**Kick-off: six-wheeled radiation reconnaissance robot with a six-axis arm**

Emergency teams at nuclear sites still send people in to find and collect lost gamma sources. They want a radio-controlled machine that does it for them. We expect to build 10 a year, at a factory cost of no more than €95,000 each.

What it must do:
- Show the bearing of a source from a distance, then pinpoint it at the gripper. Report gas, and send pictures of the route, the surroundings and the grip.
- Pick up an item of 10 kg, up to 80 mm across, from the floor 500 mm ahead of the vehicle or from a shelf 1.4 m high. Carry it home on board.
- Drive at 0.4 m/s or more, and use ramps of 15° with the item on board.
- Cross debris 80 mm high under any one wheel without another wheel leaving the ground.
- Work for 2 hours on 24 V, which is what the customers' chargers supply. Two people must be able to change the batteries on site without opening the electronics.

Limits:
- Width 750 mm, for 800 mm doors. Length 1,700 mm without the arm, for corridor corners.
- Mass 350 kg with batteries.
- IP65. It is hosed down after every job.
- If it dies inside, a team must be able to drag it out or sling it, using shackles with 19 mm pins.

We are a small builder of special vehicles. We have machining, sheet metal, welding, paint, and mechanical and electrical assembly in house. Local suppliers offer castings, forgings, mouldings, extrusions, printed parts, rubber, heat treatment, grinding, gear cutting, metal spinning and circuit boards, and we buy catalogue parts freely.

Please come back with a layout, the load cases behind it, and a plain list of what falls short.

**Design reasoning**

**What the brief turns into**

The working mass is 250 kg plus the 10 kg item, or 2,550 N. I size the wheel drives at the limit of 350 + 10 kg. The arm's worst case is 10 kg held straight out.

**Keeping six wheels on the debris**

1. *Three-point suspension.* Six wheels fixed to the hull would lift off an 80 mm block. Side rockers joined by a differential would need a gearbox or a linkage that a rocking beam does without. I use a lever (bogie) for the rear and middle wheels on each side, and a front beam that rocks on a lengthwise pin. A block under a middle wheel tilts the bogie 10.1° (80 mm over 456 mm) and the hull about 1.6° the other way. The bogie has ±15°. The beam needs 8.5° (80 over 544 mm) and has ±12°. The price is that the front wheels resist none of the arm's side moment.

2. *Tyres of 420 mm.* These are stock 4.00-9 cultivator tyres. With 500 mm tyres and the same gaps and tray, the length would be about 1,720 mm, over the limit.

3. *Greased bronze pivots.* The pins are 35 mm, in flanged bushes with an O-ring round each flange. Fresh grease after each wash pushes water out.

**Driving each wheel within 750 mm**

4. *A gearmotor inside each hub.* Chains from one motor per side would have to cross the moving pivots and be sealed there. A 15° ramp asks 360 × 9.81 × sin 15° × 0.21 / 6 = 32 Nm per wheel. Skid-steering can ask up to the grip limit, on average 0.8 × 589 N × 0.21 m = 99 Nm. The bought 80:1 unit gives 75 Nm rated at 23 rpm, which is 0.51 m/s, and 110 Nm peak. At the limit mass a skid turn therefore runs on the peak, and a wheel that carries over 110 / (0.8 × 0.21) = 655 N asks for more. The wheel loads, and how long the unit bears its peak, must be worked out.

5. *A flat motor.* The unit is 141 mm long. A slim one of about 280 mm can't go inward, because the drive cup ends 7 mm from the tub. It would make the robot 650 + 2 × 139 = 928 mm wide.

6. *The gearmotor carries torque only.* The hub runs on two 100 mm bore ball bearings, 51 mm apart, on a hollow C45 stub axle. A sliding spline drives the hub cap.

**Reaching the floor past the vehicle's own nose**

7. *Arm on a nose ahead of the hull.* The shoulder stands 442 mm behind the bumper. With the gripper pointing down, the wrist reaches 1,094 mm from the shoulder, so the jaws reach 650 mm ahead of the bumper. From mid-deck, 604 mm further back, they would reach less than 50 mm.

8. *Rotary joints.* Linear actuators can't give the elbow its 240° of travel. Each joint has a frameless motor, a bought reducer with its own output bearing, a brake and an absolute encoder. The arm's own weights are allowances, to be confirmed by weighing.

| Axis | Needed | Rated |
|---|---|---|
| Shoulder | 98 N × 1.54 m + 30 kg × 9.81 × 0.75 m = 372 Nm | 400 Nm |
| Elbow | 98 × 1.08 + 16 × 9.81 × 0.65 = 208 Nm | 290 Nm |
| Base, on 15° | 372 × sin 15° = 96 Nm | 290 Nm |
| Wrist, forearm roll | 98 × 0.45 + 8 × 9.81 × 0.22 = 61 Nm | 75 Nm |
| Tool | item 0.15 m off axis, and the detector: 98 × 0.15 + 2.7 × 9.81 × 0.075 = 17 Nm | 22 Nm |

The shoulder needs more than the size 40 strain wave unit gives, so it has a 164:1 cycloidal one. The upper arm has a 130 mm dog-leg. Laid back, it holds the elbow's axis 638 mm high, so the 144 mm elbow drum stays 16 mm above the radio modem on the deck lid.

9. *Gripper.* Two parallelogram fingers open 100 mm. At 250 N per jaw the nut carries up to 2 × 250 × 72 / (19 × cos 22°) = 2,040 N, with the jaws nearly shut. The M10 screw locks itself, so a power cut doesn't drop the source. Holding 98 N needs a friction coefficient of 98 / 500 = 0.2, which rubber pads give on dry metal.

**Finding the source**

10. *Two detectors.* A rotating four-element unit on the deck gives the bearing. Two counters at the gripper pinpoint the source from behind 15 mm of lead. The cameras are a driving camera on the tray, a panning zoom camera and one at the gripper.

**Power, cost and getting it home**

11. *Two sealed lead-acid batteries, 12 V 70 Ah.* A lithium pack would save mass that we don't need to save, and costs several times more. The cost aim decides. The 42 kg also sits low in the stern, opposite the arm. Stored energy is 24 × 70 = 1,680 Wh. At three quarters usable that is 630 W for 2 hours. Steady climbing at 15° with the working mass takes 330 W at the wheels, or about 470 W from the batteries.

12. *Stern drawer.* It slides out about 335 mm on acetal guides and parts from the wiring at a blind-mating plug. The electronics stay shut under the deck lid.

13. *Recovery.* There are two 22 mm eyes in the stern frame and two in the arm deck. A key switch and a button lift the brakes without drive power, as long as the button is held.

14. *Cables.* A harness of 16 mm runs outside the arm to a junction box on the forearm, with a loop at each joint that it crosses. Six thinner cables go on from there. Taking it through the joints would need larger hollow reducers. Wheel cables loop to plugs on the tub.

**Making ten a year**

Ten sets don't repay patterns or moulds, so the cost aim rules out castings.
- Hull, levers and tray: S235, laser-cut, folded, sawn or turned, then welded. Bush seats are bored after welding.
- Arm housings and hubs: 6061, turned or milled from stock. Upper arm and forearm are welded, then their reducer faces are finished.
- Bogie axle, beam pin and drive flanges: 42CrMo4. The first two are hardened and ground.
- Rim halves: spun from DC01. Both have one profile, so one former serves.
- Bought: motors, reducers, bearings, tyres, drives, sensors, radios, plugs.

**Assembly and service**

1. Weld the nose and bore its two pin seats in one pass. Weld it to the hull, then paint.
2. Fit battery guides, buffers and bogie axle. Fill the electronics container on the bench and lower it in.
3. Press in the bushes; fit the front beam with its tray, then the bogies; grease.
4. Plug each gearmotor in while it is still outside its cup, then bolt on stub axle, hub and wheel.
5. Fit the deck units.
6. Build the motor packs, then the arm from the base outward. Join leads before each housing is shut.
7. Lay the harness.
8. Slide in the batteries, close the lid, and run every joint to both ends.

Six M8 bolts release a wheel. Ten M6 screws release the battery drawer.

**Check against the brief**

| Target | Verdict |
|---|---|
| 10 a year | met: no process needs costly tooling |
| €95,000 | not costed; lead-acid batteries, stock tyres, sheet hull and no castings serve it; the parts list must be priced before release |
| 750 mm wide | met, 650 mm |
| 1,700 mm long | met, 1,524 mm from bumper to drawer handle |
| 350 kg | met by estimate, 250 kg; to be weighed |
| 10 kg, 80 mm across | 100 mm opening met; every joint is within its rating on the weights allowed, but the shoulder by only 7%, so the arm is to be weighed and the lift tested, as is the grip on wet metal; if the weighed arm takes the shoulder over its rating, it needs a stronger motor there |
| Floor 500 mm ahead; shelf at 1.4 m | met: 650 mm ahead on the floor, about 590 mm at the shelf |
| Carry it home | met: tray on the front beam, with an opening of 270 × 212 mm |
| 0.4 m/s | met, 0.51 m/s |
| 80 mm debris | suspension travel met at every wheel, lowest point of the hull 120 mm; the climb itself to be tested |
| 15° ramp with item on board | drive met; a bogie should lift at about 25° with empty jaws, to be tested |
| 2 hours, 24 V | 24 V met; 2 hours to be tested, as steady climbing leaves about 160 W for arm and electronics |
| Battery change | met, at 21 kg a battery, but ten screws make it slow |
| IP65 | to be tested |
| Bearing, pinpointing, gas, pictures | fitted; to be tested |
| Radio control | modem and video transmitter fitted, range to be tested; the operator's set isn't in the model yet |
| Drag or sling, 19 mm pins | the pins fit the 22 mm eyes; both pulls to be tested, as the front eyes lie flat and the stern ones stand upright |

**Weak spots that stay open**
- With 10 kg at full reach, a bogie should lift on a slope of about 11°. The controller allows that reach only up to 5°; on steeper ground the arm must be drawn in. The 11° rests on estimated masses, and must be worked out again from weighed ones.
- The bogie bushes are only 21 mm apart between centres, as the tub and wheels are now placed. A skid turn loads them to about 32 MPa, so they should wear first. Their life must be worked out; if it is short, the lever's boss must grow, and the width limit leaves 50 mm a side for that.
- The outside harness can snag. Its loops need a guard, which isn't drawn yet.
- The controller holds the drives to 100 A in all, so full wheel torque and full arm power don't come together.
- The gearmotor's sizes must be confirmed with its supplier before stub axles are turned.

design.py (build123d, millimetres) builds the pieces and their assembly, and ends with product, the parts list, where each made piece names the folder of its shop programs. Its other words: bodies: what moves as one, the first standing still; joins: how the copies of a body hold; joints: a tree, each at 0 in the pose drawn; stops: copies that meet at the end of a range; loops: pins that close a linkage; couples: gears, screws, belts and cables; rolls: how it runs on the floor; cables: drawn only; order: each copy with the way it comes from, and how far; show: about six seconds of the product at work; along: threaded on before the wire is fixed; carries: the load of its use; yearly: how many are made in a year; spec: the ratings, loads, sizes and flows of such a product; drives: what moves each axis; tools: tool points with their payload. Part 1 of 6:

FILE: design.py
"""Six-wheeled radiation reconnaissance robot with a six-axis arm.

x runs forward, y to the robot's left, z up; the origin is on the floor under the middle axle.
The pieces of one wheel or one joint are drawn about that unit's own origin, its axis along z.
"""

import math
from collections import defaultdict
from functools import cache
from types import SimpleNamespace as Sizes

from build123d import *


# Running gear
TYRE_D, TYRE_W, LUG_H, LUGS = 420, 106, 16, 14  # lugs on each side of the crown
AXLE_Z = TYRE_D / 2
FRONT_X, BOGIE_X, BOGIE_ARM = 475, -228, 228
BEAM_ROCK, BOGIE_ROCK = 12, 15
CUP_FACE_Y, CUP_L, CUP_D, CUP_FLANGE_D, CUP_FLANGE_T = 196, 44, 92, 146, 18
CUP_BORE, CUP_STEP = 80, 14  # the room round the gearmotor's brake and encoder, and the depth of the wider seat in front of it
LEVER_Y, LEVER_W, BEAM_W, TUBE_H, TUBE_WALL = 168, 30, 50, 70, 3
PIN_D, PIN_PLAY, END_PLAY = 35, 0.04, 0.4  # H8/f7
BUSH_D, BUSH_L, BUSH_FLANGE_D, BUSH_FLANGE_T, BOSS_D = 39, 15, 43, 2.5, 50
PIVOT_SEAL_T = 3.5  # an O-ring on each bush's flange shuts the end gap, and lets spent grease out
GREASE_WAY_D, GREASE_HOLE_D = 5, 3  # from a nipple to the room between each pair of bushes: lithium complex grease EP 2, after every wash
LEVER_BOSS_L, BEAM_BOSS_L = 36, 60
AXLE_BOSS_L, AXLE_THREAD, WASHER_T = 25, 25, 4
AXLE_SEAT_D = PIN_D + 0.2  # the axle's bosses are welded on a mandrel, and retaining compound fills what the weld leaves of this play
AXLE_BOSS_Y = LEVER_Y - LEVER_BOSS_L / 2 - BUSH_FLANGE_T - END_PLAY
AXLE_SHOULDER_Y = LEVER_Y + LEVER_BOSS_L / 2 + BUSH_FLANGE_T + END_PLAY
AXLE_END_Y = AXLE_SHOULDER_Y + 14
BEAM_GAP = BEAM_BOSS_L / 2 + BUSH_FLANGE_T + END_PLAY  # from the beam's middle to each pivot plate
PIVOT_PLATE_T, HANGER_T, PIN_HEAD_T = 10, 12, 6
BOGIE_BUFFER_H, BEAM_BUFFER_H, BOGIE_BUFFER_Y, BEAM_BUFFER_Y = 27, 8, 162, 65

# One wheel: z runs outward from the drive cup's face
WHEEL_MID, RIM_T, RIM_WELL_R, RIM_STEP_Z, RIM_BEND = 76, 2.5, 99, 18, 5
BEAD_SEAT_D, SEAT_TAPER, RIM_W, FLANGE_H, LIP_W, LIP_R = 227.8, 5, 76, 17.5, 12.5, 12  # the rim contour 3.00 D x 9, for a 4.00-9 tyre
HUB_D, HUB_END, CAP_TOP, CAP_SPIGOT_D = 148, 116, 126, 126
SPIGOT_D, STUB_FLANGE_T, STUB_WALL_Z, STUB_END = 100, 10, 102, 107
HUB_BEARING_D, HUB_BEARING_OD, HUB_BEARING_W, HUB_BEARING_Z = 100, 125, 13, (33, 84)  # bearing 61820
STUB_SEAT_D, HUB_SEAT_D = HUB_BEARING_D + 0.01, HUB_BEARING_OD - 0.05  # j6, a push fit; P7, tight in the turning hub, with retaining compound
HUB_CLIP, HUB_GROOVE_W, HUB_END_PLAY = (96.5, 113, 3), 3.15, 0.2  # DIN 471 for a 100 mm shaft: groove, outside and thickness
HUB_CLIP_Z = HUB_BEARING_Z[1] + HUB_BEARING_W + HUB_END_PLAY
SEAL_TRACK_D, SEAL_OD, SEAL_W, SEAL_Z = 110, 130, 12, 19.5  # the hub's seal stops on a shoulder, 1.5 short of the inner bearing
# The gearmotor, by the diameter and length of its parts: a two-stage planetary head of size 090, a flat brushless motor on the head's input, brake and encoder
GEARHEAD, FLAT_MOTOR, WHEEL_BRAKE, WHEEL_ENCODER = (90, 75), (90, 40), (50, 16), (44, 10)
MOTOR_BACK, SHAFT_END = STUB_WALL_Z - GEARHEAD[1] - FLAT_MOTOR[1], 114
SPLINE, SPLINE_PLAY = (26, 32, 6), (0.4, 0.15)  # ISO 14, 6 x 26 x 32: minor, major and width; the play on the diameters and the width
DRIVE_FLANGE_D, DRIVE_HUB_D, DRIVE_FLANGE_Z = 66, 42, (103, 108, 115)  # its hub's end, and both faces of its disc
DRIVE_PIN_SHANK = (5, 6)  # diameter and length; the pin's larger head lies captive between the flange and the floor of the cap's hole

# Hull
NOSE_X, STERN_X, SLOPE_X, SEAM_X = 228, -620, -448, -106
HULL_Y, TUB_Y, CORNER = 175, 145, 25
FLOOR_Z, SILL_Z, DECK_Z = 140, 345, 530
TUB_T, SHELL_T, BULKHEAD_T, FRAME_T, STERN_FRAME_T, LID_T = 3, 2, 6, 6, 8, 3
GASKET_T, GASKET_GAP, GASKET_STOP_D, DECK_FRAME_W = 3, 2, 10, 24  # a steel ring round each screw sets the gap
SEALING_T = 1  # a bonded washer seals each of these screws under its head
DECK_FRAME_Z = DECK_Z - 5
LID_Z = DECK_FRAME_Z + GASKET_GAP
NOSE_Y, NOSE_T, ARM_DECK_Z, ARM_DECK_T = 92, 4, 283, 12
INSIDE_Z, BULKHEAD_HOLE_Z = FLOOR_Z + TUB_T, 259
HATCH_X = STERN_X - STERN_FRAME_T - GASKET_GAP  # the hatch's inner face
WHEEL_OUTLETS = {"rear": (-100, 300, 180), "middle": (150, 318, 270), "front": (192, 255, 65)}  # x and z of the plugs on the tub's sides, and the angle at which their cables leave
ARM_OUTLETS = {"base": (-75, 385, 225), "shoulder": (58, 385, 222), "harness": (110, 377, 222)}  # likewise y, z and angle on the front wall, below the turret
EYE_D, STERN_EYE, BOW_EYE = 22, (192, 330), (310, 120)  # for the shackles of a sling or a tow rope: y and z; x and y
STOP_BUTTON = (140, 20)  # x and y on the lid
MAIN_SWITCH, CHARGE_SOCKET, BREATHER = (130, 460), (60, 460), (10, 495)  # x and z on the left side
RELEASE_SWITCH, RELEASE_BUTTON = (-20, 455), (-65, 455)  # likewise; they lift the brakes of a dead robot
OPENING_TOP, HATCH_Z = SILL_Z + 7, (FLOOR_Z - 9, SILL_Z + 19)  # the stern opening, and the lowest and highest screws round it
DECK_SEAL_D = 60  # a hole in the skin, which is the O-ring's groove under the detector post

# Sample tray
TRAY_X0, TRAY_X1, TRAY_Y, TRAY_Z0, TRAY_Z1, TRAY_T = 560, 838, 108, 135, 222, 2
TRAY_KNEE_X, TRAY_KNEE_Z, TRAY_POST_Y, TRAY_POST_Z, TRAY_RIM_W = 765, 178, 75, 200, 12
TRAY_POST_D, TRAY_BACK_T = 30, 6
BUMPER_T, BUMPER_H = 12, 36

# Batteries and electrics
BATTERY, BATTERY_X, DRAWER_T, HANDLE_Z = (175, 278, 190), -605, 3, 250  # case L3, EN 50342-2
CASE_W, BATTERY_LID_H, GAS_PORT_Z = 264, 30, 153  # the case under its lid, and the outlet of the lid's gas duct
DRAWER_Y, DRAWER_SIDE_H, DRAWER_TAIL, DRAWER_FRONT_T, DRAWER_PLAY = CASE_W / 2 + 0.5 + DRAWER_T, 21, -112, 4, 0.5
DRAWER_Z, GUIDE_TOP = INSIDE_Z + 3, 182  # the drawer slides on the guides' lower legs, and their lips hold it down
PLUNGER_X, PLUNGER_Z, PLUNGER_BOSS_H = -595, 270, 14
COUPLER, COUPLER_Y, COUPLER_Z, SOCKET_PLATE_T = (58, 44, 32), -60, 275, 4  # each half of the drawer's plug and socket
COUPLER_GAP, COUPLER_PIN_L = 4, 20  # the halves' faces stay apart, and their contacts close fully with 1 to 7 between them
POLE, POLE_CLAMP, STRAP_T, STRAP_GAP = (24, 26, 24), (28, 24, 30), 6, 5  # a pole's place from the battery's upper corner; the gap takes up a low battery
BOX_X0, BOX_X1, BOX_Y, BOX_Z0, BOX_Z1, BOX_T, BOX_LIP = -60, 180, 112, 153, 247, 3, 22
RAIL_X, RAIL_H = (-39, 159), 10
DRIVE, DRIVE_PITCH, DRIVE_Y, SPACER_H, STANDOFF_H = (52, 70, 26), 56, 50, 45, 8
CHANNEL_X, CHANNEL_Y, CHANNEL_H, BUS_Y, CAN_Y, RELEASE_Y = 10, 10, 24, (58, 70), 40, 47  # a drive's two motor plugs, its clamps for plus and minus, its signal socket and its brake release socket
SHELF_Z = BOX_Z0 + BOX_T + SPACER_H
BOARD, BOARD_HOLES, BOARD_Y = (120, 80, 1.6), (110, 70), 60
CONTROLLER_SOCKETS = {"supply": (51, 17.5), "drives": (51, -3), "modem": (51, -18), "gas detector": (40, -30), "zoom": (28, -31), "gas data": (16, -31), "view": (4, -31),
                      "deck counters": (-51, -3), "gripper counters": (-51, -22)}
SUPPLY_SOCKETS = {"inlet": (-51, 18), "stop button": (-51, 0), "coil": (-51, -13), "bus": (-51, -24), "video": (51, 22.5), "headlamp": (51, 9.5), "survey lamp": (51, 0.5),
                  "gripper lamp": (51, -8.5), "controller": (38, -23)}
MAIN_D, BUS_D = 10, 9  # single cores of 25 and 16 mm2
WHEEL_CABLE_D, JOINT_CABLE_D, LIGHT_CABLE_D, HARNESS_D = 8, 9, 5.5, 16  # three cores of 1.5, 2.5 and 0.75 mm2, each with its brake's and encoder's; 62 cores and a coax
WHEEL_CORE_D = 2.4  # each phase under a wheel cable's sheath

# Plugs, glands and switches, by their catalogue sizes
PLUG = Sizes(thread=20, shell=26, axis=23, length=68)  # an angled plug: its socket's thread, its shell, and the height and length of its outlet
HARNESS_PLUG = Sizes(thread=40, shell=44, axis=31, length=85)
JOINT_PLUG = Sizes(thread=23, shell=26, axis=38, length=50)
SOCKET_FLANGE, SOCKET_FLANGE_T, SOCKET_PITCH, SOCKET_THREAD, SOCKET_HOLE_D = 26, 2, 19.8, (8, 20), 18  # the square flange of an M23 socket
PLUG_STUD, SMALL_PLUG_H, MOTOR_PLUG_D, MOTOR_STUD, MOTOR_PLUG_H = 12, 30, 14, 6, 42
GLAND_D, PLUG_BOSS_H, GLANDS = 16, 8, {12: (15, 22, 7), 16: (19, 25, 10), 25: (29, 26, 17), 32: (36, 28, 19)}  # by their thread: flats, height and bore
LEAD_CONNECTORS, CONNECTOR_TURN = {"Large": (20, 44, 14), "Small": (13, 26, 11)}, 240  # both halves of an in-line connector, mated
DRIVE_PLUG = (12, 22, 14)  # a wheel's plug sits on the back of its motor, beside the brake
ISOLATOR_FLANGE, ISOLATOR_D, ISOLATOR_L, ISOLATOR_STUDS, ISOLATOR_STUD_L = 68, 52, 36, 28, 20

# Arm
ARM_X, SHOULDER_Z = 408, 497
UPPER_L, UPPER_OFFSET, FORE_L, TIP_L = 440, 130, 635, 480
SHOULDER_LEAN, ELBOW_BEND, WRIST_BEND = 1.5, 32, 49
BASE_D, BASE_TOP, BASE_FLANGE_D, BASE_FLANGE_T = 136, 408, 180, 10
BASE_BAND_D, BASE_BAND_H, BASE_PLUG_TURN = 144, 44, 292.5  # gives the base's socket its flat
SHOULDER_D, SHOULDER_BORE, SHOULDER_BACK, FOOT_D = 160, 144, -130, 104
ELBOW_D, ELBOW_BORE, ELBOW_BACK, ELBOW_FACE, ELBOW_W = 144, 128, -114, 85, 104
SHOULDER_COVER_H, ELBOW_COVER_H, COVER_RECESS = 30, 18, (20, 2)
DRUM_Y = 60  # datum of the shoulder and elbow reducers
UPPER_W, UPPER_T, UPPER_WALL, UPPER_TUBE, UPPER_SPIGOT = 60, 50, 4, (36, 366), 20
TUBE_CLIP_X, CLIP_OFFSET, CLIP_R, CLIP_W, CLIP_T = (-90, 60), 18, HARNESS_D / 2 + 2, 16, 2  # six lined clips grip the harness, one on each side of every joint that it crosses
CLIP_SPACER_H, HARNESS_BRACKET_T, TURRET_CLIP_TURN, SHOULDER_CLIP_TURN, ELBOW_CLIP_TURN = 6, 4, 35, 20, 30
CRANK_R, HEAD_R, LINK_POCKET_D, LINK_FLOOR, ARM_CAP_D = 68, 60, 92, 14, 114
ROOT_D, ROOT_FLANGE_T, ROLL_X = 96, 12, 256
FORE_D, FORE_WALL, FORE_END, FORE_FLANGE_T = 76, 3, 535, 10
WRIST_R, WRIST_Y, WRIST_H, WRIST_COVER_T = 47, 45, 80, 4
DUCT, ROOT_DUCT, FORE_DUCT = (30, 25, 2), (100, 215), (355, 495)
YOKE_T, YOKE_PLATE, HAND_D = 14, (54, 64), 84

# Gripper: z runs from the wrist axis toward the tips, x toward the robot
TOOL_Z, BODY_Z, KNUCKLE_Z, KNUCKLE_END = 151, 161, 236, 266
BODY, KNUCKLE, LINK_T, LINK_PLAY = (88, 96), (40, 112), 16, 0.1
INNER_PIVOT, OUTER_PIVOT = (32, 258), (48, 250)  # y and z
LINK_L, LINK_R, HORN_L, KNOB_D, LINK_PIN_D = 72, 6.5, 19, 10, 6
GRIP_OPEN, GRIP_POSE, GRIP_LEAD = 44, 22, 1.5  # link angles; the horns lie level at half stroke
FINGER_W, FINGER_TIP_T, JAW_W, JAW_T, JAW_Z, PAD_T = 32, 12, 28, 12, 412, 2
CROSS_VEE, LONG_VEE = (28, 5), (8, 4)  # width and depth of the jaws' grooves for round loads
GRIP_MOTOR_Z, GRIP_BEARING_Z, GRIP_PILOT, NUT_Z = 206, 224, 22, (-9, 12)
GRIP_CLIP, GRIP_CLIP_PLAY = (12, 23, 1.3), 0.05  # DIN 6799: groove, outside and thickness; it leads the screw's thrust into the bearing when the jaws open
GRIP_GROOVE_Z, GRIP_JOURNAL_END = KNUCKLE_Z + 0.1, KNUCKLE_Z + 4
PROBE, PROBE_Z, PROBE_FLOOR, PROBE_Y = (56, 68, 144), 168, 6, 8
COLLIMATOR, COLLIMATOR_Z, COUNTER, COUNTER_DEPTH, CHANNEL_D = (49, 59, 80), 225, (12, 36), 46, 10
CLAMP_Z, CLAMP_T, CLAMP_X, HAND_CAMERA, HAND_LAMP = 188, 16, -72, (-21, 38), (27, 30)  # y and diameter

# Deck units
PAN_X, PAN_Y, TABLE_D, TABLE_Z, TABLE_T = -296, -120, 216, 540, 10
POST_AT, POST_D, POST_H = (-64, 0), 62, 88
CONE_AT, CONE_D, CONE_TOP_D, CONE_H = (18, 58), 70, 40, 125  # beside the plane in which camera and lamp tilt
TILT_AT, TILT_R, TILT_W, MAST_T = (-44, -30, 682), 41, 58, 26  # x and y from the pan axis: at any tilt the head pans clear of the other deck units
SERVO_D, SERVO_L, SERVO_FLANGE_D, SERVO_FLANGE_T, SERVO_FACE = 60, 48, 78, 5, 10
DETECTOR_X, DETECTOR_Y, HEX_Z, HEX_H, HEX_AF, DETECTOR_D, DETECTOR_TOP = -190, 120, 690, 58, 104, 72, 936
HEX_SEAT = HEX_H - SERVO_FACE + 1
ANTENNA_X, ANTENNA_Y, BRACKET_T = -98, -28, 3  # from the detector's axis
GAS_AT, GAS_BOX, MODEM_AT, MODEM_BOX = (-248, 32), (86, 64, 100), (5, 60), (160, 120, 20)
GAS_PLUG_X, GAS_PLUG_Z, GAS_GLAND_X, GAS_GLAND_Y = (18, 34), 45, (-160, -184), -14

PITCH = {2.5: 0.45, 3: 0.5, 4: 0.7, 5: 0.8, 6: 1, 8: 1.25, 10: 1.5, 12: 1.5, 14: 1, 16: 1.5}
CLEARANCE = {2.5: 2.9, 3: 3.4, 4: 4.5, 5: 5.5, 6: 6.6, 8: 9, 10: 11}
COUNTERBORE = {3: 6.5, 4: 8, 5: 9.5, 6: 11, 8: 14.5}
HEAD = {2.5: (4.5, 2), 3: (5.5, 2.5), 4: (7, 3), 5: (8.5, 4), 6: (10, 5), 8: (13, 6), 10: (16, 8)}  # ISO 4762: head and key
BUTTON = {3: (5.7, 1.65, 2), 4: (7.6, 2.2, 2.5), 5: (9.5, 2.75, 3), 6: (10.5, 3.3, 4), 8: (14, 4.4, 5)}  # ISO 7380
CLINCH = {4: (5.4, 7.9, 2), 6: (8.7, 11, 4)}  # self-clinching nuts: hole, body and height
DIAMOND, DIAMOND_PLAY = (0.4, 0.8), 0.01  # a diamond pin: half the diagonals of its flats' rhombus, in diameters; its head is g6
BEARINGS = {"6902": (15, 28, 7), "6800": (10, 19, 5), "688": (8, 16, 5), "6203": (17, 40, 12)}
WAVE_GAP, WAVE_FREE = 1.5, 2.5  # a wave washer behind each rotor's rear bearing, fitted and free: it preloads both bearings and takes up the lengths' scatter
SHAFT_SEAL = (25, 5)  # outside and width of the lip seal between the shoulder's reducer and its motor
X, Y, Z = Vector(1, 0, 0), Vector(0, 1, 0), Vector(0, 0, 1)
FLIP, ALONG_Y, HALF_TURN = Rot(180, 0, 0), Rot(-90, 0, 0), Rot(0, 0, 180)
ON_BASE = (Align.CENTER, Align.CENTER, Align.MIN)


def at(x, y, z, way=Z):
    """A place on a face that looks along way: holes and screws go in against it."""
    return Location(Plane((x, y, z), z_dir=way))


def plug_at(point, way, outlet):
    """An angled plug's place on a face that looks along way; its cable leaves toward outlet."""
    return Location(Plane(point, x_dir=outlet.cross(way), z_dir=way))


def polar(r, degrees):
    return r * math.cos(math.radians(degrees)), r * math.sin(math.radians(degrees))


def ring(circle, count, z, way=Z, start=0):
    return [at(*polar(circle / 2, start + 360 * k / count), z, way) for k in range(count)]


def grid(dx, dy, z, way=Z):
    return [at(x, y, z, way) for x in (-dx / 2, dx / 2) for y in (-dy / 2, dy / 2)]


def moved(frame, places):
    return [frame * place for place in places]


def sunk(places, depth):
    return [place * Pos(0, 0, -depth) for place in places]


def joint_set(**sizes):
    """One size of arm joint. z = 0 is the reducer's shoulder."""
    s = Sizes(**{"ratio": -160, "input": "wave generator", "input_d": sizes["cavity"] - 4, "pilot_h": 3, "seal_room": 0, "connector": "Small"} | sizes)
    s.bore, s.bearing_d, s.bearing_w = BEARINGS[s.bearing]
    s.seat_r, s.journal_d = (s.bearing_d + 0.02) / 2, s.bore + 0.006  # H7, for retaining compound; k5, ground
    s.case_z = -s.case_l
    s.wall_z = s.case_z - s.seal_room - s.bearing_w - 2
    s.can_z = s.wall_z - s.stator_l - 4
    s.shield_z = s.can_z - s.bearing_w
    s.brake_z = s.shield_z - s.brake_l
    s.front_z, s.rear_z = s.wall_z + 1, s.shield_z + 3  # the rotor's bearings: the front one locates it, the rear one slides in its seat
    s.wave_z = s.case_z + 4 + s.wave_l
    s.nose_z = s.wave_z - 2.5
    s.lead_r = s.stator_d / 2 - s.lead_d / 2 - 1.5
    s.case_screws = ring(s.case_circle, s.case_count, s.case_z - s.flange_t, -Z, 180 / s.case_count)
    s.end_screws = ring((s.can_d + s.stator_d) / 2, 3, s.shield_z - 3, -Z, 60)
    s.encoder_screws = ring(26, 2, s.brake_z - 2, -Z, 90)
    s.link_screws = ring(s.link_circle, 6, s.face + s.link_floor, Z, 30)
    s.dowels, s.dowel_in = ring(s.link_circle, 2, s.face), max(6, s.dowel_d)  # a round pin and a diamond pin carry the torque
    s.connector_r = s.brake_d / 2 + 0.5 + LEAD_CONNECTORS[s.connector][0] / 2
    s.connector_at = Rot(0, 0, CONNECTOR_TURN) * Pos(s.connector_r, 0, s.shield_z - 3) * FLIP  # on the brake's flange, between two of its screws
    s.disc_r = min(s.lead_r - s.lead_d / 2 - 1.5, s.brake_d / 2 - 2.5)
    return s


# rated: the motor's torque, times the ratio, times an efficiency of 0.7 (cycloidal: 0.75), and no more than the reducer bears for good; peak: the reducer's, or the drive's 20 A
# core_d: each of the motor's three leads; 2.8 is 2.5 mm2, 1.6 is 0.75 mm2 and 1.3 is 0.5 mm2
LARGE = joint_set(name="Large", kin="Large", reducer="strain wave reducer unit size 40, flat", rated=290, peak=453, case_d=126, case_l=36, cavity=100, pilot=100, ledge=11, output_d=80, face=13, spigot=30,
                  case_screw=(5, 50), case_circle=116, case_count=16, flange_t=6, link_screw=(8, 20), link_circle=56, link_floor=10, dowel_d=10,
                  can_d=102, stator_d=85, stator_bore=52, stator_l=38, rotor_bore=30, bearing="6902", nose_d=12, wave_l=10, wave_screw=(5, 12),
                  brake_d=66, brake_l=18, end_screw=(4, 20), lead_d=7, core_d=2.8, connector="Large", motor="2.6 Nm 250 W", brake="3 Nm", grams=(1700, 1350, 330, 560, 190, 330, 50))
# The shoulder's reducer has the sizes of the RV-25N, with its own output seal; the motor can seals its input side. The set has the large one's link screws and end shield
HEAVY = joint_set(**vars(LARGE) | dict(name="Heavy", reducer="sealed cycloidal reducer unit 133 x 62, 612 Nm", ratio=164, input="input gear", input_d=24, rated=400, peak=600,
                                       case_d=133, case_l=49, pilot=113, pilot_h=10, output_d=94, case_screw=(5, 65), case_circle=123, wave_l=14,
                                       seal_room=SHAFT_SEAL[1] - 1, stator_l=44, brake_l=22, motor="3.3 Nm 300 W", brake="4.5 Nm", grams=(1500, 2300, 40, 660, 225, 420, 50)))
MEDIUM = joint_set(name="Medium", kin="Medium", reducer="strain wave reducer unit size 25, flat", rated=75, peak=123, case_d=85, case_l=27, cavity=66, pilot=62, ledge=9, output_d=50, face=10, spigot=20,
                   case_screw=(4, 40), case_circle=77, case_count=8, flange_t=5, link_screw=(6, 16), link_circle=36, link_floor=8, dowel_d=4,
                   can_d=69, stator_d=57, stator_bore=35, stator_l=23, rotor_bore=16, bearing="6800", nose_d=8, wave_l=8, wave_screw=(4, 10),
                   brake_d=48, brake_l=14, end_screw=(3, 16), lead_d=4, core_d=1.6, motor="0.68 Nm 120 W", brake="0.8 Nm", grams=(560, 380, 100, 140, 55, 140, 15))
SMALL = joint_set(name="Small", kin="Small", reducer="strain wave reducer unit size 20, flat", rated=22, peak=64, case_d=70, case_l=20, cavity=54, pilot=52, ledge=8, output_d=42, face=9, spigot=16,
                  case_screw=(3, 30), case_circle=63, case_count=6, flange_t=4, link_screw=(5, 12), link_circle=30, link_floor=4.5, dowel_d=3,
                  can_d=52, stator_d=38, stator_bore=22, stator_l=19, rotor_bore=12, bearing="688", nose_d=6, wave_l=6, wave_screw=(3, 8),
                  brake_d=36, brake_l=12, end_screw=(3, 16), lead_d=4, core_d=1.3, motor="0.2 Nm 40 W", brake="0.3 Nm", grams=(300, 210, 50, 65, 20, 70, 8))
SETS = {s.name: s for s in (HEAVY, LARGE, MEDIUM, SMALL)}

J1 = Pos(ARM_X, 0, BASE_TOP - LARGE.ledge)
J2 = Pos(ARM_X, DRUM_Y, SHOULDER_Z) * ALONG_Y
UPPER = Pos(ARM_X, 0, SHOULDER_Z) * Rot(0, SHOULDER_LEAN, 0)
ELBOW = UPPER * Pos(UPPER_OFFSET, 0, UPPER_L)
FORE = ELBOW * Rot(0, ELBOW_BEND, 0)
J2_OUT, J3_OUT, J3 = (frame * Pos(0, DRUM_Y, 0) * ALONG_Y for frame in (UPPER, ELBOW, FORE))
J4 = FORE * Pos(ROLL_X, 0, 0) * Rot(0, 90, 0)
WRIST = FORE * Pos(FORE_L, 0, 0)
HAND = WRIST * Rot(0, WRIST_BEND, 0)
J5, J5_OUT = (frame * Pos(0, WRIST_Y - MEDIUM.ledge, 0) * ALONG_Y for frame in (WRIST, HAND))
TOOL = HAND * Rot(0, 90, 0)
J6 = TOOL * Pos(0, 0, TOOL_Z - SMALL.face)
PAN = Pos(PAN_X, PAN_Y, TABLE_Z - SERVO_FACE)
TILT = Pos(PAN_X + TILT_AT[0], PAN_Y + TILT_AT[1], TILT_AT[2]) * Rot(90, 0, 0)
DETECTOR = Pos(DETECTOR_X, DETECTOR_Y, HEX_Z)
SCAN = DETECTOR * Pos(0, 0, HEX_SEAT)

# Screw patterns, each in the frame of the pieces that it joins
STUB_SCREWS = ring(128, 6, STUB_FLANGE_T, start=30)
GEARMOTOR_SCREWS = ring(80, 8, STUB_END, start=22.5)
DRIVE_CIRCLE, WHEEL_CIRCLE = 52, 172
CAP_SCREWS, DRIVE_SCREWS = ring(136, 6, CAP_TOP), ring(DRIVE_CIRCLE, 3, CAP_TOP, start=15)
DRIVE_DOWELS = [Rot(0, 0, 75 + 120 * k) * Pos(DRIVE_CIRCLE / 2, 0, DRIVE_FLANGE_Z[2]) for k in range(3)]  # diamond pins, each free along its radius, so that all three drive
WHEEL_BOLTS, RIM_STUDS = (ring(WHEEL_CIRCLE, 6, WHEEL_MID + RIM_T, start=start) for start in (30, 0))  # the studs' nuts lie inside, out of reach until the wheel is off
HUB_FLANGE_D, HUB_FLANGE_T = 190, 12
CUP_GLAND = at(CUP_D / 2 - 1.5, 0, -31, X)
DRIVE_PLUG_AT = Rot(0, 0, -45) * Pos(WHEEL_BRAKE[0] / 2 + 0.5 + DRIVE_PLUG[0] / 2, 0, MOTOR_BACK) * FLIP
DRIVE_PLUG_SCREWS = [at(-2.5, side * (DRIVE_PLUG[1] / 2 + 3), 2) for side in (-1, 1)]
PIN_SCREWS = ring(50, 3, 0, start=90)
AXLE_ENDS = [flip * Pos(0, 0, AXLE_END_Y) for flip in (Location(), FLIP)]
BEAM_PIN = Pos(FRONT_X + BEAM_GAP + HANGER_T + PIN_HEAD_T, 0, AXLE_Z) * Rot(0, 90, 0) * Rot(0, 0, 90)
BOGIE_BUFFERS = [at(BOGIE_X + end * 220, side * BOGIE_BUFFER_Y, SILL_Z - TUB_T, -Z) for side in (-1, 1) for end in (-1, 1)]
BEAM_BUFFERS = [at(FRONT_X + 7, side * BEAM_BUFFER_Y, ARM_DECK_Z - ARM_DECK_T, -Z) for side in (-1, 1)]
LID_SCREWS = [at(x, side * (HULL_Y - 13), LID_Z + LID_T) for x in (SEAM_X + 13, 1, 95, 188) for side in (-1, 1)]
LID_SCREWS += [at(x, y, LID_Z + LID_T) for x in (SEAM_X + 13, NOSE_X - 13) for y in (-60, 60)]
HATCH_SCREWS = [at(HATCH_X - LID_T, side * y, z, -X) for side in (-1, 1) for y, z in ((52, HATCH_Z[0]), (157, HATCH_Z[0]), (157, sum(HATCH_Z) / 2), (157, HATCH_Z[1]), (52, HATCH_Z[1]))]
SWITCH_AT, SOCKET_AT, BREATHER_AT, RELEASE_AT, BUTTON_AT = (plug_at((x, HULL_Y, z), Y, Z) for x, z in (MAIN_SWITCH, CHARGE_SOCKET, BREATHER, RELEASE_SWITCH, RELEASE_BUTTON))
ISOLATOR_SCREWS = grid(ISOLATOR_FLANGE - 14, ISOLATOR_FLANGE - 14, 5)
HANDLE_SCREWS = [at(HATCH_X, y, HANDLE_Z, X) for y in (-45, 45)]
BATTERY_Z = DRAWER_Z + DRAWER_T
STRAP_Z = BATTERY_Z + BATTERY[2]
DRAWER_END = BATTERY_X + 2 * BATTERY[0] + 1
BATTERIES = [Pos(BATTERY_X + (k + 0.5) * BATTERY[0] + 0.5 * k, 0, BATTERY_Z) * Rot(0, 0, 180 * k) for k in range(2)]  # pole to pole
POLES = [at(BATTERY[0] / 2 - POLE[0], side * (BATTERY[1] / 2 - POLE[1]), BATTERY[2] - POLE[2]) for side in (-1, 1)]  # minus, plus
STRAP_SCREWS = [at(x, 0, STRAP_Z + STRAP_T) for x in (BATTERY_X - 11, DRAWER_END + 20)]
GUIDE_MID = (STERN_X + DRAWER_TAIL) / 2
GUIDES = [Pos(GUIDE_MID, 0, 0) * Rot(0, 0, 90 - 90 * side) for side in (-1, 1)]
GUIDE_LIP_Y = DRAWER_Y - DRAWER_T + DRAWER_PLAY
GUIDE_SCREWS = [at(96 * (k - 2.5), GUIDE_LIP_Y + 3, GUIDE_TOP - 7, -Y) for k in range(6)]
GUIDE_NUTS = [moved(guide, sunk(GUIDE_SCREWS, TUB_Y - TUB_T - GUIDE_LIP_Y - 3)) for guide in GUIDES]
PLUNGER_SEATS = [at(PLUNGER_X, side * TUB_Y, PLUNGER_Z, side * Y) for side in (-1, 1)]
SOCKET_X = DRAWER_END + DRAWER_FRONT_T + 2 * COUPLER[2] + COUPLER_GAP
BATTERY_PLUG, BATTERY_SOCKET = (plug_at((x, COUPLER_Y, COUPLER_Z), way, Z) for x, way in ((DRAWER_END + DRAWER_FRONT_T, X), (SOCKET_X, -X)))
COUPLER_STUDS = [at(side * (COUPLER[0] / 2 + 8), 0, 0) for side in (-1, 1)]
BATTERY_VENTS = [at(HATCH_X - LID_T, side * 100, BATTERY_Z + GAS_PORT_Z, -X) for side in (-1, 1)]
BOX_MID = (BOX_X0 + BOX_X1) / 2
BOX_SCREWS = [at(x, y, BOX_Z0 + BOX_T) for x in RAIL_X for y in (-100, 100)]
BOX_LID_SCREWS = moved(Pos(BOX_MID, 0, 0), grid(BOX_X1 - BOX_X0 + BOX_LIP + 4, 160, BOX_Z1 + BOX_T))
DRIVE_X = [BOX_MID + (k - 1.5) * DRIVE_PITCH for k in range(4)]
DRIVES = [Pos(x, side * DRIVE_Y, BOX_Z0 + BOX_T) * Rot(0, 0, 90 * side) for side in (-1, 1) for x in DRIVE_X]
SHELF_SCREWS = moved(Pos(BOX_MID, 0, 0), grid(140, 198, SHELF_Z + BOX_T))
BOARDS = [Pos(BOX_MID, side * BOARD_Y, SHELF_Z + BOX_T + STANDOFF_H) for side in (-1, 1)]
BOARD_SCREWS = [screw for board in BOARDS for screw in moved(board, grid(*BOARD_HOLES, BOARD[2]))]
LID_TOP = BOX_Z1 + BOX_T
LID_UNITS = {"Contactor": (Pos(22, 66, LID_TOP) * Rot(0, 0, 90), (60, 50, 60)), "Fuse block": (Pos(112, 55, LID_TOP), (90, 50, 30)),
             "Video transmitter": (Pos(116, -55, LID_TOP), (96, 56, 28)), "Bus fuses": (Pos(24, -66, LID_TOP) * Rot(0, 0, 90), (58, 60, 30))}
BOX_HOLES = [at(x, 0, LID_TOP) for x in DRIVE_X] + [at(-32, side * sum(BUS_Y) / 2, LID_TOP) for side in (-1, 1)]
SIGNAL_HOLES = [at(135, side * 97, LID_TOP) for side in (-1, 1)]
WHEEL_PLUGS = {(which, side): plug_at((x, side * TUB_Y, z), side * Y, X.rotate(Axis.Y, -angle)) for side in (-1, 1) for which, (x, z, angle) in WHEEL_OUTLETS.items()}
FRONT_PLUGS = {name: plug_at((NOSE_X, y, z), X, Y.rotate(Axis.X, angle)) for name, (y, z, angle) in ARM_OUTLETS.items()}
TRAY_SCREWS = [at(TRAY_X0 + TRAY_T, side * TRAY_POST_Y, TRAY_POST_Z, X) for side in (-1, 1)]
TRAY_CAMERA, TRAY_LAMP = Pos(800, -TRAY_Y - TRAY_T, 204) * Rot(90, 0, 0), Pos(765, TRAY_Y + TRAY_T + 5, TRAY_Z1 + 3)
POD_SCREWS = [at(x, 0, 0, -Z) for x in (-20, 20)]
CAMERA_LID_SCREWS = [at(x, 0, 28) for x in (-26, 14)]
BASE_SCREWS = ring(160, 8, ARM_DECK_Z + BASE_FLANGE_T - J1.position.Z)
BASE_DOWELS = moved(Rot(0, 0, 157.5), ring(160, 2, ARM_DECK_Z - J1.position.Z))  # a round pin, and a diamond pin that is free toward it
BASE_PIN_D, BASE_PIN_SHANK_D = 9.9, 10.02  # the diamond pin's head is undersize, as the arm deck's holes are drilled in a jig; its shank is p6
BASE = J1 * Rot(0, 0, BASE_PLUG_TURN)
SOCKET_SCREWS = grid(SOCKET_PITCH, SOCKET_PITCH, SOCKET_FLANGE_T)
BASE_PLUG = plug_at((BASE_BAND_D / 2 - 1.5, 0, ARM_DECK_Z + 30 - J1.position.Z), X, -Y)
J1_IN_J2 = J2.inverse() * J1
ACCESS_SCREWS = [at(x, -SHOULDER_D / 2 - 3, z - DRUM_Y, -Y) for x in (-24, 24) for z in (-42, 42)]
REAR_FLAT_X = 1.5 - SHOULDER_D / 2
SHOULDER_PLUG = plug_at((REAR_FLAT_X, 0, -108), -X, Z)
ARM_CAP_SCREWS = ring(103, 4, LARGE.face + UPPER_T + 4, start=45)
HARNESS_BRACKET_SCREWS = [at(REAR_FLAT_X - HARNESS_BRACKET_T, 0, z, -X) for z in (-32, -6)]
TURRET_CLIP = plug_at((REAR_FLAT_X - HARNESS_BRACKET_T, 58, 16), -X, Z.rotate(Axis.X, -TURRET_CLIP_TURN))
TUBE_CLIPS = [plug_at((x, 0, UPPER_T / 2), Z, -Y) for x in TUBE_CLIP_X]
CAP_CLIPS = [plug_at(screw.position + Z * CLIP_SPACER_H, Z, X.rotate(Axis.Z, turn)) for screw, turn in zip(ARM_CAP_SCREWS, (SHOULDER_CLIP_TURN, 0))]  # at the shoulder and at the elbow
GREASE_PORTS = ring(78, 2, HEAVY.face + LINK_FLOOR, start=60)  # fill and drain of the shoulder's reducer, under the cap: the lower takes a nipple
ROOT_Z = ELBOW_FACE - ROLL_X
ROOT_SCREWS = grid(84, 84, ROOT_Z + ROOT_FLANGE_T)
ROLL_PLUG = at(ROOT_D / 2 - 1, 0, 112 - ROLL_X, X)
ROLL_CONNECTOR = plug_at((0.5 - MEDIUM.case_d / 2 - 1, 0, 112 - ROLL_X), X, Z)  # just inside the root's open end
JUNCTION, JUNCTION_BOX = Pos(ROOT_D / 2, 0, 169 - ROLL_X) * Rot(0, 90, 0), (64, 80, 48)
JUNCTION_SCREWS = [at(x, 0, 3) for x in (-JUNCTION_BOX[0] / 2 - 34, JUNCTION_BOX[0] / 2 + 6)]  # the front lug reaches past the glands
JUNCTION_GLANDS = {25: plug_at((-JUNCTION_BOX[0] / 2, -17, 31), -X, Y), 32: plug_at((-JUNCTION_BOX[0] / 2, 19, 21), -X, Y),  # the harness, and the six cables that go on
                   16: at(-17, -12, JUNCTION_BOX[2]), 12: at(10, 12, JUNCTION_BOX[2])}  # elbow and forearm roll
WRIST_SCREWS = grid(64, 74, FORE_END - FORE_FLANGE_T - ROLL_X, -Z)
WRIST_BACK = MEDIUM.ledge - 2 * WRIST_Y
WRIST_COVER_SCREWS = [at(x, side * y, WRIST_BACK - WRIST_COVER_T, -Z) for x, y in ((-31, 38.5), (-46, 37), (-62, 35), (-77, 34), (-91, 17)) for side in (-1, 1)]
WRIST_PLUG = at(-72, 0, MEDIUM.ledge)
HAND_SCREWS = ring(77.5, 6, YOKE_PLATE[0], -Z, 30)
HAND_PLUG = at(HAND_D / 2 - 1, 0, 77 - TOOL_Z + SMALL.face, X)
BLANK_SCREWS = [at(*polar(HAND_D / 2, degrees), 96 - TOOL_Z + SMALL.face, Vector(*polar(1, degrees))) for degrees in range(45, 360, 90)]  # they shut four holes for accessories; no lead is tied to them
BODY_SCREWS = grid(72, 80, TOOL_Z, -Z)
BODY_COVER_SCREWS = [at(x, -BODY[1] / 2 - 2, z, -Y) for x in (-34, 34) for z in (186, 202, 218)]
BODY_PLUG = at(0, BODY[1] / 2, 182, Y)
GRIP_CONNECTOR = plug_at((-31, -12, 188), X, Y)
GRIP_MOTOR_SCREWS = ring(28, 4, GRIP_MOTOR_Z + 6, start=45)
GRIP_SET_SCREW = at(8, 0, GRIP_MOTOR_Z + 14, X)
KNUCKLE_SCREWS = grid(28, 42, KNUCKLE_END)
PROBE_SCREWS = [at(BODY[0] / 2 + PROBE_FLOOR, y, z, X) for y in (-16, 16) for z in (184, 214)]
PROBE_LID_SCREWS = [at(BODY[0] / 2 + PROBE[0] + 2, y, PROBE_Z + z, X) for y in (-29, 29) for z in (5, PROBE[2] - 5)]
PROBE_PLUG = at(BODY[0] / 2 + 28, 0, PROBE_Z, -Z)
PROBE_CONNECTOR = plug_at((BODY[0] / 2 + 42, 4 - PROBE[1] / 2, PROBE_Z + 32), Y, Z)
COLLIMATOR_SCREWS = [at(BODY[0] / 2 + PROBE_FLOOR + COLLIMATOR[0], y, COLLIMATOR_Z + z, X) for y in (-22, 22) for z in (15, COLLIMATOR[2] - 15)]
SADDLE_SCREWS = [at(CLAMP_X, y, CLAMP_Z + CLAMP_T / 2, -X) for y, _ in (HAND_CAMERA, HAND_LAMP)]
CLAMP_SCREWS = [at(CLAMP_X - 9, y, CLAMP_Z + CLAMP_T / 2, -X) for y in (-48, 5, 50)]
FINGER_Z = INNER_PIVOT[1] + LINK_L
JAW_BACK = PAD_T + JAW_T
JAW_SCREWS = [at(0, JAW_BACK + FINGER_TIP_T, JAW_Z + z, Y) for z in (7, 19)]
PAD = ((JAW_W - LONG_VEE[0]) / 2, (TIP_L - JAW_Z - CROSS_VEE[0]) / 2)
PADS = [Pos(side * (JAW_W - PAD[0]) / 2, PAD_T, z) * Rot(90, 0, 0) for side in (-1, 1) for z in (JAW_Z + PAD[1] / 2, TIP_L - PAD[1] / 2)]
SERVO_SCREWS, SERVO_OUT = ring(69, 4, SERVO_FLANGE_T, start=45), ring(28, 4, SERVO_FACE, start=45)
POST_SCREWS = moved(Pos(*POST_AT, 0), ring(50, 3, SERVO_FACE, -Z, 180))
CONE_SCREWS = moved(Pos(*CONE_AT, 0), ring(54, 3, SERVO_FACE, -Z))
POST_TOP = SERVO_FACE + TABLE_T + POST_H
BARREL_SCREWS = moved(Pos(*POST_AT, 0), ring(24, 3, POST_TOP - 8, -Z))
MAST_Z = SERVO_FACE + MAST_T
MAST_R, MAST_CORNERS = 38, [(58, -8), (110, 64), (120, 172), (35, 172), (31, 113)]
MAST_CAMERA, MAST_LAMP = Pos(76, 138, SERVO_FACE) * FLIP, Pos(68, 85, SERVO_FACE) * FLIP
CONE_GLAND = at(*polar(CONE_D / 2, 300), SERVO_FACE + TABLE_T + 11, Vector(*polar(1, 300)))
POST_GLAND = at(-28, 0, -80, -X)
DETECTOR_SCREWS = grid(80, 80, DECK_Z + 8 - HEX_Z)
CARRIER_Z = SERVO_FACE + 9
SENSOR_SCREWS, COVER_SCREWS = ring(55, 3, CARRIER_Z + 3), ring(80, 4, CARRIER_Z + 4)
BRACKET_SCREWS = [at(x, -HEX_AF / 2 - BRACKET_T, 28, -Y) for x in (-16, 16)]
DECK_HOLE, GAS_GLANDS = at(DETECTOR_X, DETECTOR_Y, DECK_Z), [at(x, GAS_GLAND_Y, DECK_Z) for x in GAS_GLAND_X]


def lug_screws(size):
    """The two screws of a boxed unit, through the 3 mm lugs at its ends."""
    return [at(side * (size[0] / 2 + 6), 0, 3) for side in (-1, 1)]


def cover_screws(outside, bore, back):
    return ring((outside + bore) / 2, 6, back - 4, -Z, 30)


def duct_screws(tube_d, span):
    return [at(0, -tube_d / 2 - DUCT[2], x - ROLL_X, -Y) for x in (span[0] + 14, span[1] - 14)]


GAS_SCREWS = moved(Pos(*GAS_AT, DECK_Z), lug_screws(GAS_BOX))
MODEM = Pos(*MODEM_AT, LID_Z + LID_T)
MODEM_SCREWS = moved(MODEM, lug_screws(MODEM_BOX))
LID_UNIT_SCREWS = [screw for place, size in LID_UNITS.values() for screw in moved(place, lug_screws(size))]
DRIVE_BOX = (DRIVE[1] - 12, DRIVE[0], DRIVE[2])
DRIVE_FEET = [screw for drive in DRIVES for screw in moved(drive, lug_screws(DRIVE_BOX))]
CONTAINER_NUTS = sunk(DRIVE_FEET, 3) + sunk(SHELF_SCREWS, SPACER_H + BOX_T) + sunk(BOX_LID_SCREWS, BOX_T)


# Sketches and features

def outline(points, plane=Plane.XY):
    """A face through corners (u, v), or (u, v, radius) where one is rounded; it looks along the plane's z."""
    if sum(a[0] * b[1] - a[1] * b[0] for a, b in zip(points, points[1:] + points[:1])) < 0:
        points = points[::-1]
    corners = []
    for before, here, after in zip(points[-1:] + points[:-1], points, points[1:] + points[:1]):
        p, radius = Vector(*here[:2]), here[2] if len(here) > 2 else 0
        a, b = (Vector(*before[:2]) - p).normalized(), (Vector(*after[:2]) - p).normalized()
        half = math.radians(a.get_angle(b)) / 2
        reach = radius / math.tan(half)
        corners.append([p + a * reach, p + (a + b).normalized() * (radius / math.sin(half) - radius), p + b * reach] if radius else [p])
    edges = [Edge.make_three_point_arc(*corner) for corner in corners if len(corner) == 3]
    edges += [Edge.make_line(a[-1], b[0]) for a, b in zip(corners, corners[1:] + corners[:1]) if (a[-1] - b[0]).length > 1e-6]
    face = Face(Wire(edges))
    return plane * (face if face.normal_at().Z > 0 else -face)


def half_section(points, edge=0.5):
    """The section (r, z) of a turned piece. Square outside corners get a lead-in chamfer; a third number is a radius instead."""
    turn = math.copysign(1, sum(a[0] * b[1] - a[1] * b[0] for a, b in zip(points, points[1:] + points[:1])))
    corners = []
    for before, here, after in zip(points[-1:] + points[:-1], points, points[1:] + points[:1]):
        p = Vector(*here[:2])
        a, b = Vector(*before[:2]) - p, Vector(*after[:2]) - p
        if edge and len(here) == 2 and here[0] > 0 and abs(a.dot(b)) < 1e-6 and b.cross(a).Z * turn > 0:
            size = min(edge, 0.3 * a.length, 0.3 * b.length)
            corners += [tuple(p + leg.normalized() * size)[:2] for leg in (a, b)]
        else:
            corners.append(here)
    return outline(corners, Plane.XZ)


def sleeve(bore, outside, z0, z1, edge=0.5):
    return half_section([(bore / 2, z0), (outside / 2, z0), (outside / 2, z1), (bore / 2, z1)], edge)

def beside(path, offset, inner=0, outer=0):
    """The corners of a path, moved sideways; they take the inner radius where the path turns toward that side. A third number widens a corner's radii."""
    points, wider = [Vector(*p[:2]) for p in path], [sum(p[2:]) for p in path]
    ways = [(b - a).normalized() for a, b in zip(points, points[1:])]
    out = []
    for p, more, a, b in zip(points, wider, ways[:1] + ways, ways + ways[-1:]):
        q = p + Z.cross(a + b) * (offset / (1 + a.dot(b)))
        bend = a.cross(b).Z * offset
        out.append((q.X, q.Y, 0 if abs(bend) < 1e-9 else more + (inner if bend > 0 else outer)))
    return out


def folded(path, thickness, radius, plane):
    """The section of a sheet that is bent along this middle line."""
    left, right = (beside(path, side * thickness / 2, radius, radius + thickness) for side in (1, -1))
    return outline(left + right[::-1], plane)


def oblong(u0, u1, v0, v1, radius=0, plane=Plane.XY):
    return outline([(u0, v0, radius), (u1, v0, radius), (u1, v1, radius), (u0, v1, radius)], plane)


def level(z):
    return Plane.XY.offset(z)


def across(x):
    """The plane at x, with y and z as its coordinates."""
    return Plane.YZ.offset(x)


def side_view(y):
    """The plane at y, with x and z as its coordinates; it looks along -y."""
    return Plane.XZ.offset(-y)


def tangent(radius, point, side):
    """Where a line from this point touches a circle about the origin."""
    return polar(radius, math.degrees(math.atan2(point[1], point[0]) + side * math.acos(radius / math.hypot(*point[:2]))))


def teardrop(radius, corners, plane):
    """A circle about the origin, with tangents to the first and the last of the corners, which run anticlockwise."""
    a, b = tangent(radius, corners[0], -1), tangent(radius, corners[-1], 1)
    return (outline([a, *corners, b, (0, 0)], plane) + plane * Face(Wire.make_circle(radius))).face()


def hull_plan(inset, z, rear=0, radius=4):
    """The front hull seen from above, this far inside its skin."""
    x, y, c = NOSE_X - inset, HULL_Y - inset, CORNER - inset * (2 - math.sqrt(2))
    half = [(SEAM_X + rear, y, radius if rear > 1 else 0), (x - c, y, radius), (x, y - c, radius)]
    return outline(half + [(u, -v, r) for u, v, r in half[::-1]], level(z))


class Drilled(BasePartObject):
    """A hole below each location, with a counterbore or a chamfered mouth."""

    def __init__(self, d, depth, start=0, counterbore=None, mouth=0):
        points = [(0, -start), (d / 2 + mouth, -start), *([(d / 2, -start - mouth)] if mouth else []), (d / 2, -start - depth), (0, -start - depth)]
        if counterbore:
            points[1:2] = [(counterbore[0] / 2, -start), (counterbore[0] / 2, -start - counterbore[1]), (d / 2, -start - counterbore[1])]
        super().__init__(Solid.revolve(outline(points, Plane.XZ), 360, Axis.Z), mode=Mode.SUBTRACT)


def core_of(d):
    """The tapping drill."""
    return round(d - PITCH[d] + 0.01, 1) if d > 2.5 else round(d - PITCH[d], 2)


class Tapped(BasePartObject):
    """A blind thread below each location, its core drilled two pitches deeper."""

    def __init__(self, d, depth, start=0):
        core, end = core_of(d) / 2, -start - depth
        points = [(0, -start), (d / 2, -start), (d / 2, end), (core, end), (core, end - 2 * PITCH[d]), (0, end - 2 * PITCH[d])]
        super().__init__(Solid.revolve(outline(points, Plane.XZ), 360, Axis.Z), mode=Mode.SUBTRACT)


def clear(places, d, depth, start=0, sink=0):
    """Clearance holes for screws of this size, counterbored if the heads are sunk."""
    with Locations(*places):
        Drilled(CLEARANCE[d], depth, start, (COUNTERBORE[d], sink) if sink else None)


def drill(places, d, depth, start=0, mouth=0):
    """Plain or reamed holes, and threads that go right through."""
    with Locations(*places):
        Drilled(d, depth, start, mouth=mouth)


def tap(places, d, depth, start=0):
    with Locations(*places):
        Tapped(d, depth, start)


def plug_seat(place, thread, face, wall):
    """A spot face and a thread for a plug or a gland in a round wall."""
    drill([place], face, 2, -2)
    drill([place], thread, wall)


def socket_seat(place, wall):
    """The leads' hole and the four blind threads of a flange socket."""
    drill([place], SOCKET_HOLE_D, wall)
    tap(moved(place, SOCKET_SCREWS), 2.5, 5, SOCKET_FLANGE_T)


def ledge_holes(s, frame=Location()):
    """The threads in a housing's ledge that hold a reducer and its motor."""
    drill(moved(frame, s.case_screws), s.case_screw[0], s.ledge, s.flange_t + s.case_l)


def output_holes(s, frame=Location(), sink=0):
    """Pilot, dowel and screw holes of a link that sits on a reducer's output."""
    clear(moved(frame, sunk(s.link_screws, -sink)), s.link_screw[0], s.link_floor + sink, sink=sink)
    drill([frame * at(0, 0, s.face, -Z)], s.spigot, s.link_floor + sink, mouth=0.5)
    drill([frame * dowel * FLIP for dowel in s.dowels], s.dowel_d, s.link_floor + sink)


# Hull

def make_tub():
    y, top, low = TUB_Y - TUB_T / 2, SILL_Z - TUB_T / 2, FLOOR_Z + TUB_T / 2
    with BuildPart() as part:
        extrude(folded([(-HULL_Y, top), (-y, top), (-y, low), (y, low), (y, top), (HULL_Y, top)], TUB_T, 3, across(STERN_X)), NOSE_X - STERN_X)
        for side in (-1, 1):
            corner = [(NOSE_X - CORNER, side * HULL_Y), (NOSE_X, side * HULL_Y), (NOSE_X, side * (HULL_Y - CORNER))]
            extrude(outline(corner, level(SILL_Z)), -TUB_T, mode=Mode.SUBTRACT)
        drill([at(BOGIE_X, side * TUB_Y, AXLE_Z, side * Y) for side in (-1, 1)], BOSS_D + 0.4, TUB_T)
        drill(WHEEL_PLUGS.values(), PLUG.thread + 0.5, TUB_T)
        drill(PLUNGER_SEATS, GLAND_D + 1, TUB_T)
        drill(BOGIE_BUFFERS, CLINCH[6][0], TUB_T)
        drill(GUIDE_NUTS[0] + GUIDE_NUTS[1], CLINCH[4][0], TUB_T)
    return part.part


def make_bulkhead():
    y = TUB_Y - TUB_T
    with BuildPart() as part:  # carries the nose
        extrude(outline([(-y, INSIDE_Z, 4), (y, INSIDE_Z, 4), (y, SILL_Z), (-y, SILL_Z)], across(NOSE_X)), -BULKHEAD_T)
        drill([at(NOSE_X, 0, BULKHEAD_HOLE_Z, X)], 10, BULKHEAD_T)  # vents the nose
    return part.part


def make_nose():
    y, top, low = NOSE_Y - NOSE_T / 2, ARM_DECK_Z - ARM_DECK_T, FLOOR_Z + NOSE_T / 2
    with BuildPart() as part:
        extrude(folded([(-y, top), (-y, low), (y, low), (y, top)], NOSE_T, 5, across(NOSE_X)), FRONT_X - BEAM_GAP - NOSE_X)
    return part.part


def make_pivot_plate():
    y, low, top = NOSE_Y - NOSE_T, FLOOR_Z + NOSE_T, ARM_DECK_Z - ARM_DECK_T
    with BuildPart() as part:
        extrude(outline([(-y, low, 5.5), (y, low, 5.5), (y, top), (-y, top)], across(FRONT_X - BEAM_GAP)), -PIVOT_PLATE_T)
        drill([at(FRONT_X - BEAM_GAP, 0, AXLE_Z, X)], PIN_D, PIVOT_PLATE_T)
    return part.part


def make_hanger():
    top = ARM_DECK_Z - ARM_DECK_T - AXLE_Z
    with BuildPart() as part:  # holds the beam pin's front end
        extrude(teardrop(38, [(48, top), (-48, top)], Plane((FRONT_X + BEAM_GAP, 0, AXLE_Z), x_dir=Y, z_dir=X)), HANGER_T, dir=X)
        drill([BEAM_PIN], PIN_D, HANGER_T, PIN_HEAD_T)
        drill(moved(BEAM_PIN, PIN_SCREWS), 6, HANGER_T, PIN_HEAD_T)
    return part.part


def make_arm_deck():
    end = FRONT_X + BEAM_GAP + HANGER_T + 5
    x, y, edge, r = *BOW_EYE, NOSE_Y + 6, 20
    half = [(NOSE_X, edge), (x - 2 * r, edge, 8), (x - r, y + r, 16), (x + r, y + r, 16), (x + 2 * r, edge, 8), (ARM_X + 30, edge, 20), (ARM_X + 50, 82, 20), (end, 82, 20)]
    with BuildPart() as part:
        extrude(outline(half + [(u, -v, *radius) for u, v, *radius in half[::-1]], level(ARM_DECK_Z)), -ARM_DECK_T)
        drill([at(x, side * y, ARM_DECK_Z) for side in (-1, 1)], EYE_D, ARM_DECK_T)
        drill(moved(J1, BASE_SCREWS), 8, ARM_DECK_T, BASE_FLANGE_T)
        drill(moved(J1, BASE_DOWELS), 10, ARM_DECK_T)
        drill(BEAM_BUFFERS, 6, ARM_DECK_T)
        extrude(oblong(ARM_X - 44, ARM_X + 20, -40, 40, 19, level(ARM_DECK_Z)), -ARM_DECK_T, mode=Mode.SUBTRACT)  # room for the encoder and the leads
    return part.part


def make_rear_shell():
    y, top = HULL_Y - SHELL_T / 2, DECK_Z - SHELL_T / 2
    knee = DECK_Z - 2 * SHELL_T
    slope = [(SLOPE_X, DECK_Z), (SLOPE_X, knee), (STERN_X, knee + STERN_X - SLOPE_X), (STERN_X, DECK_Z)]
    with BuildPart() as part:
        extrude(folded([(-y, SILL_Z), (-y, top), (y, top), (y, SILL_Z)], SHELL_T, 2, across(STERN_X)), SEAM_X - STERN_X)
        extrude(outline(slope, Plane.XZ), HULL_Y, both=True, mode=Mode.SUBTRACT)
        drill([PAN], SERVO_D + 0.5, SHELL_T)
        drill([DECK_HOLE], DECK_SEAL_D, SHELL_T)
        drill(GAS_GLANDS, 12.5, SHELL_T)
        clear(moved(PAN, SERVO_SCREWS), 4, SHELL_T, SERVO_FLANGE_T)
        clear(moved(DETECTOR, DETECTOR_SCREWS), 6, SHELL_T, 8)
        clear(GAS_SCREWS, 4, SHELL_T, 3)
    return part.part
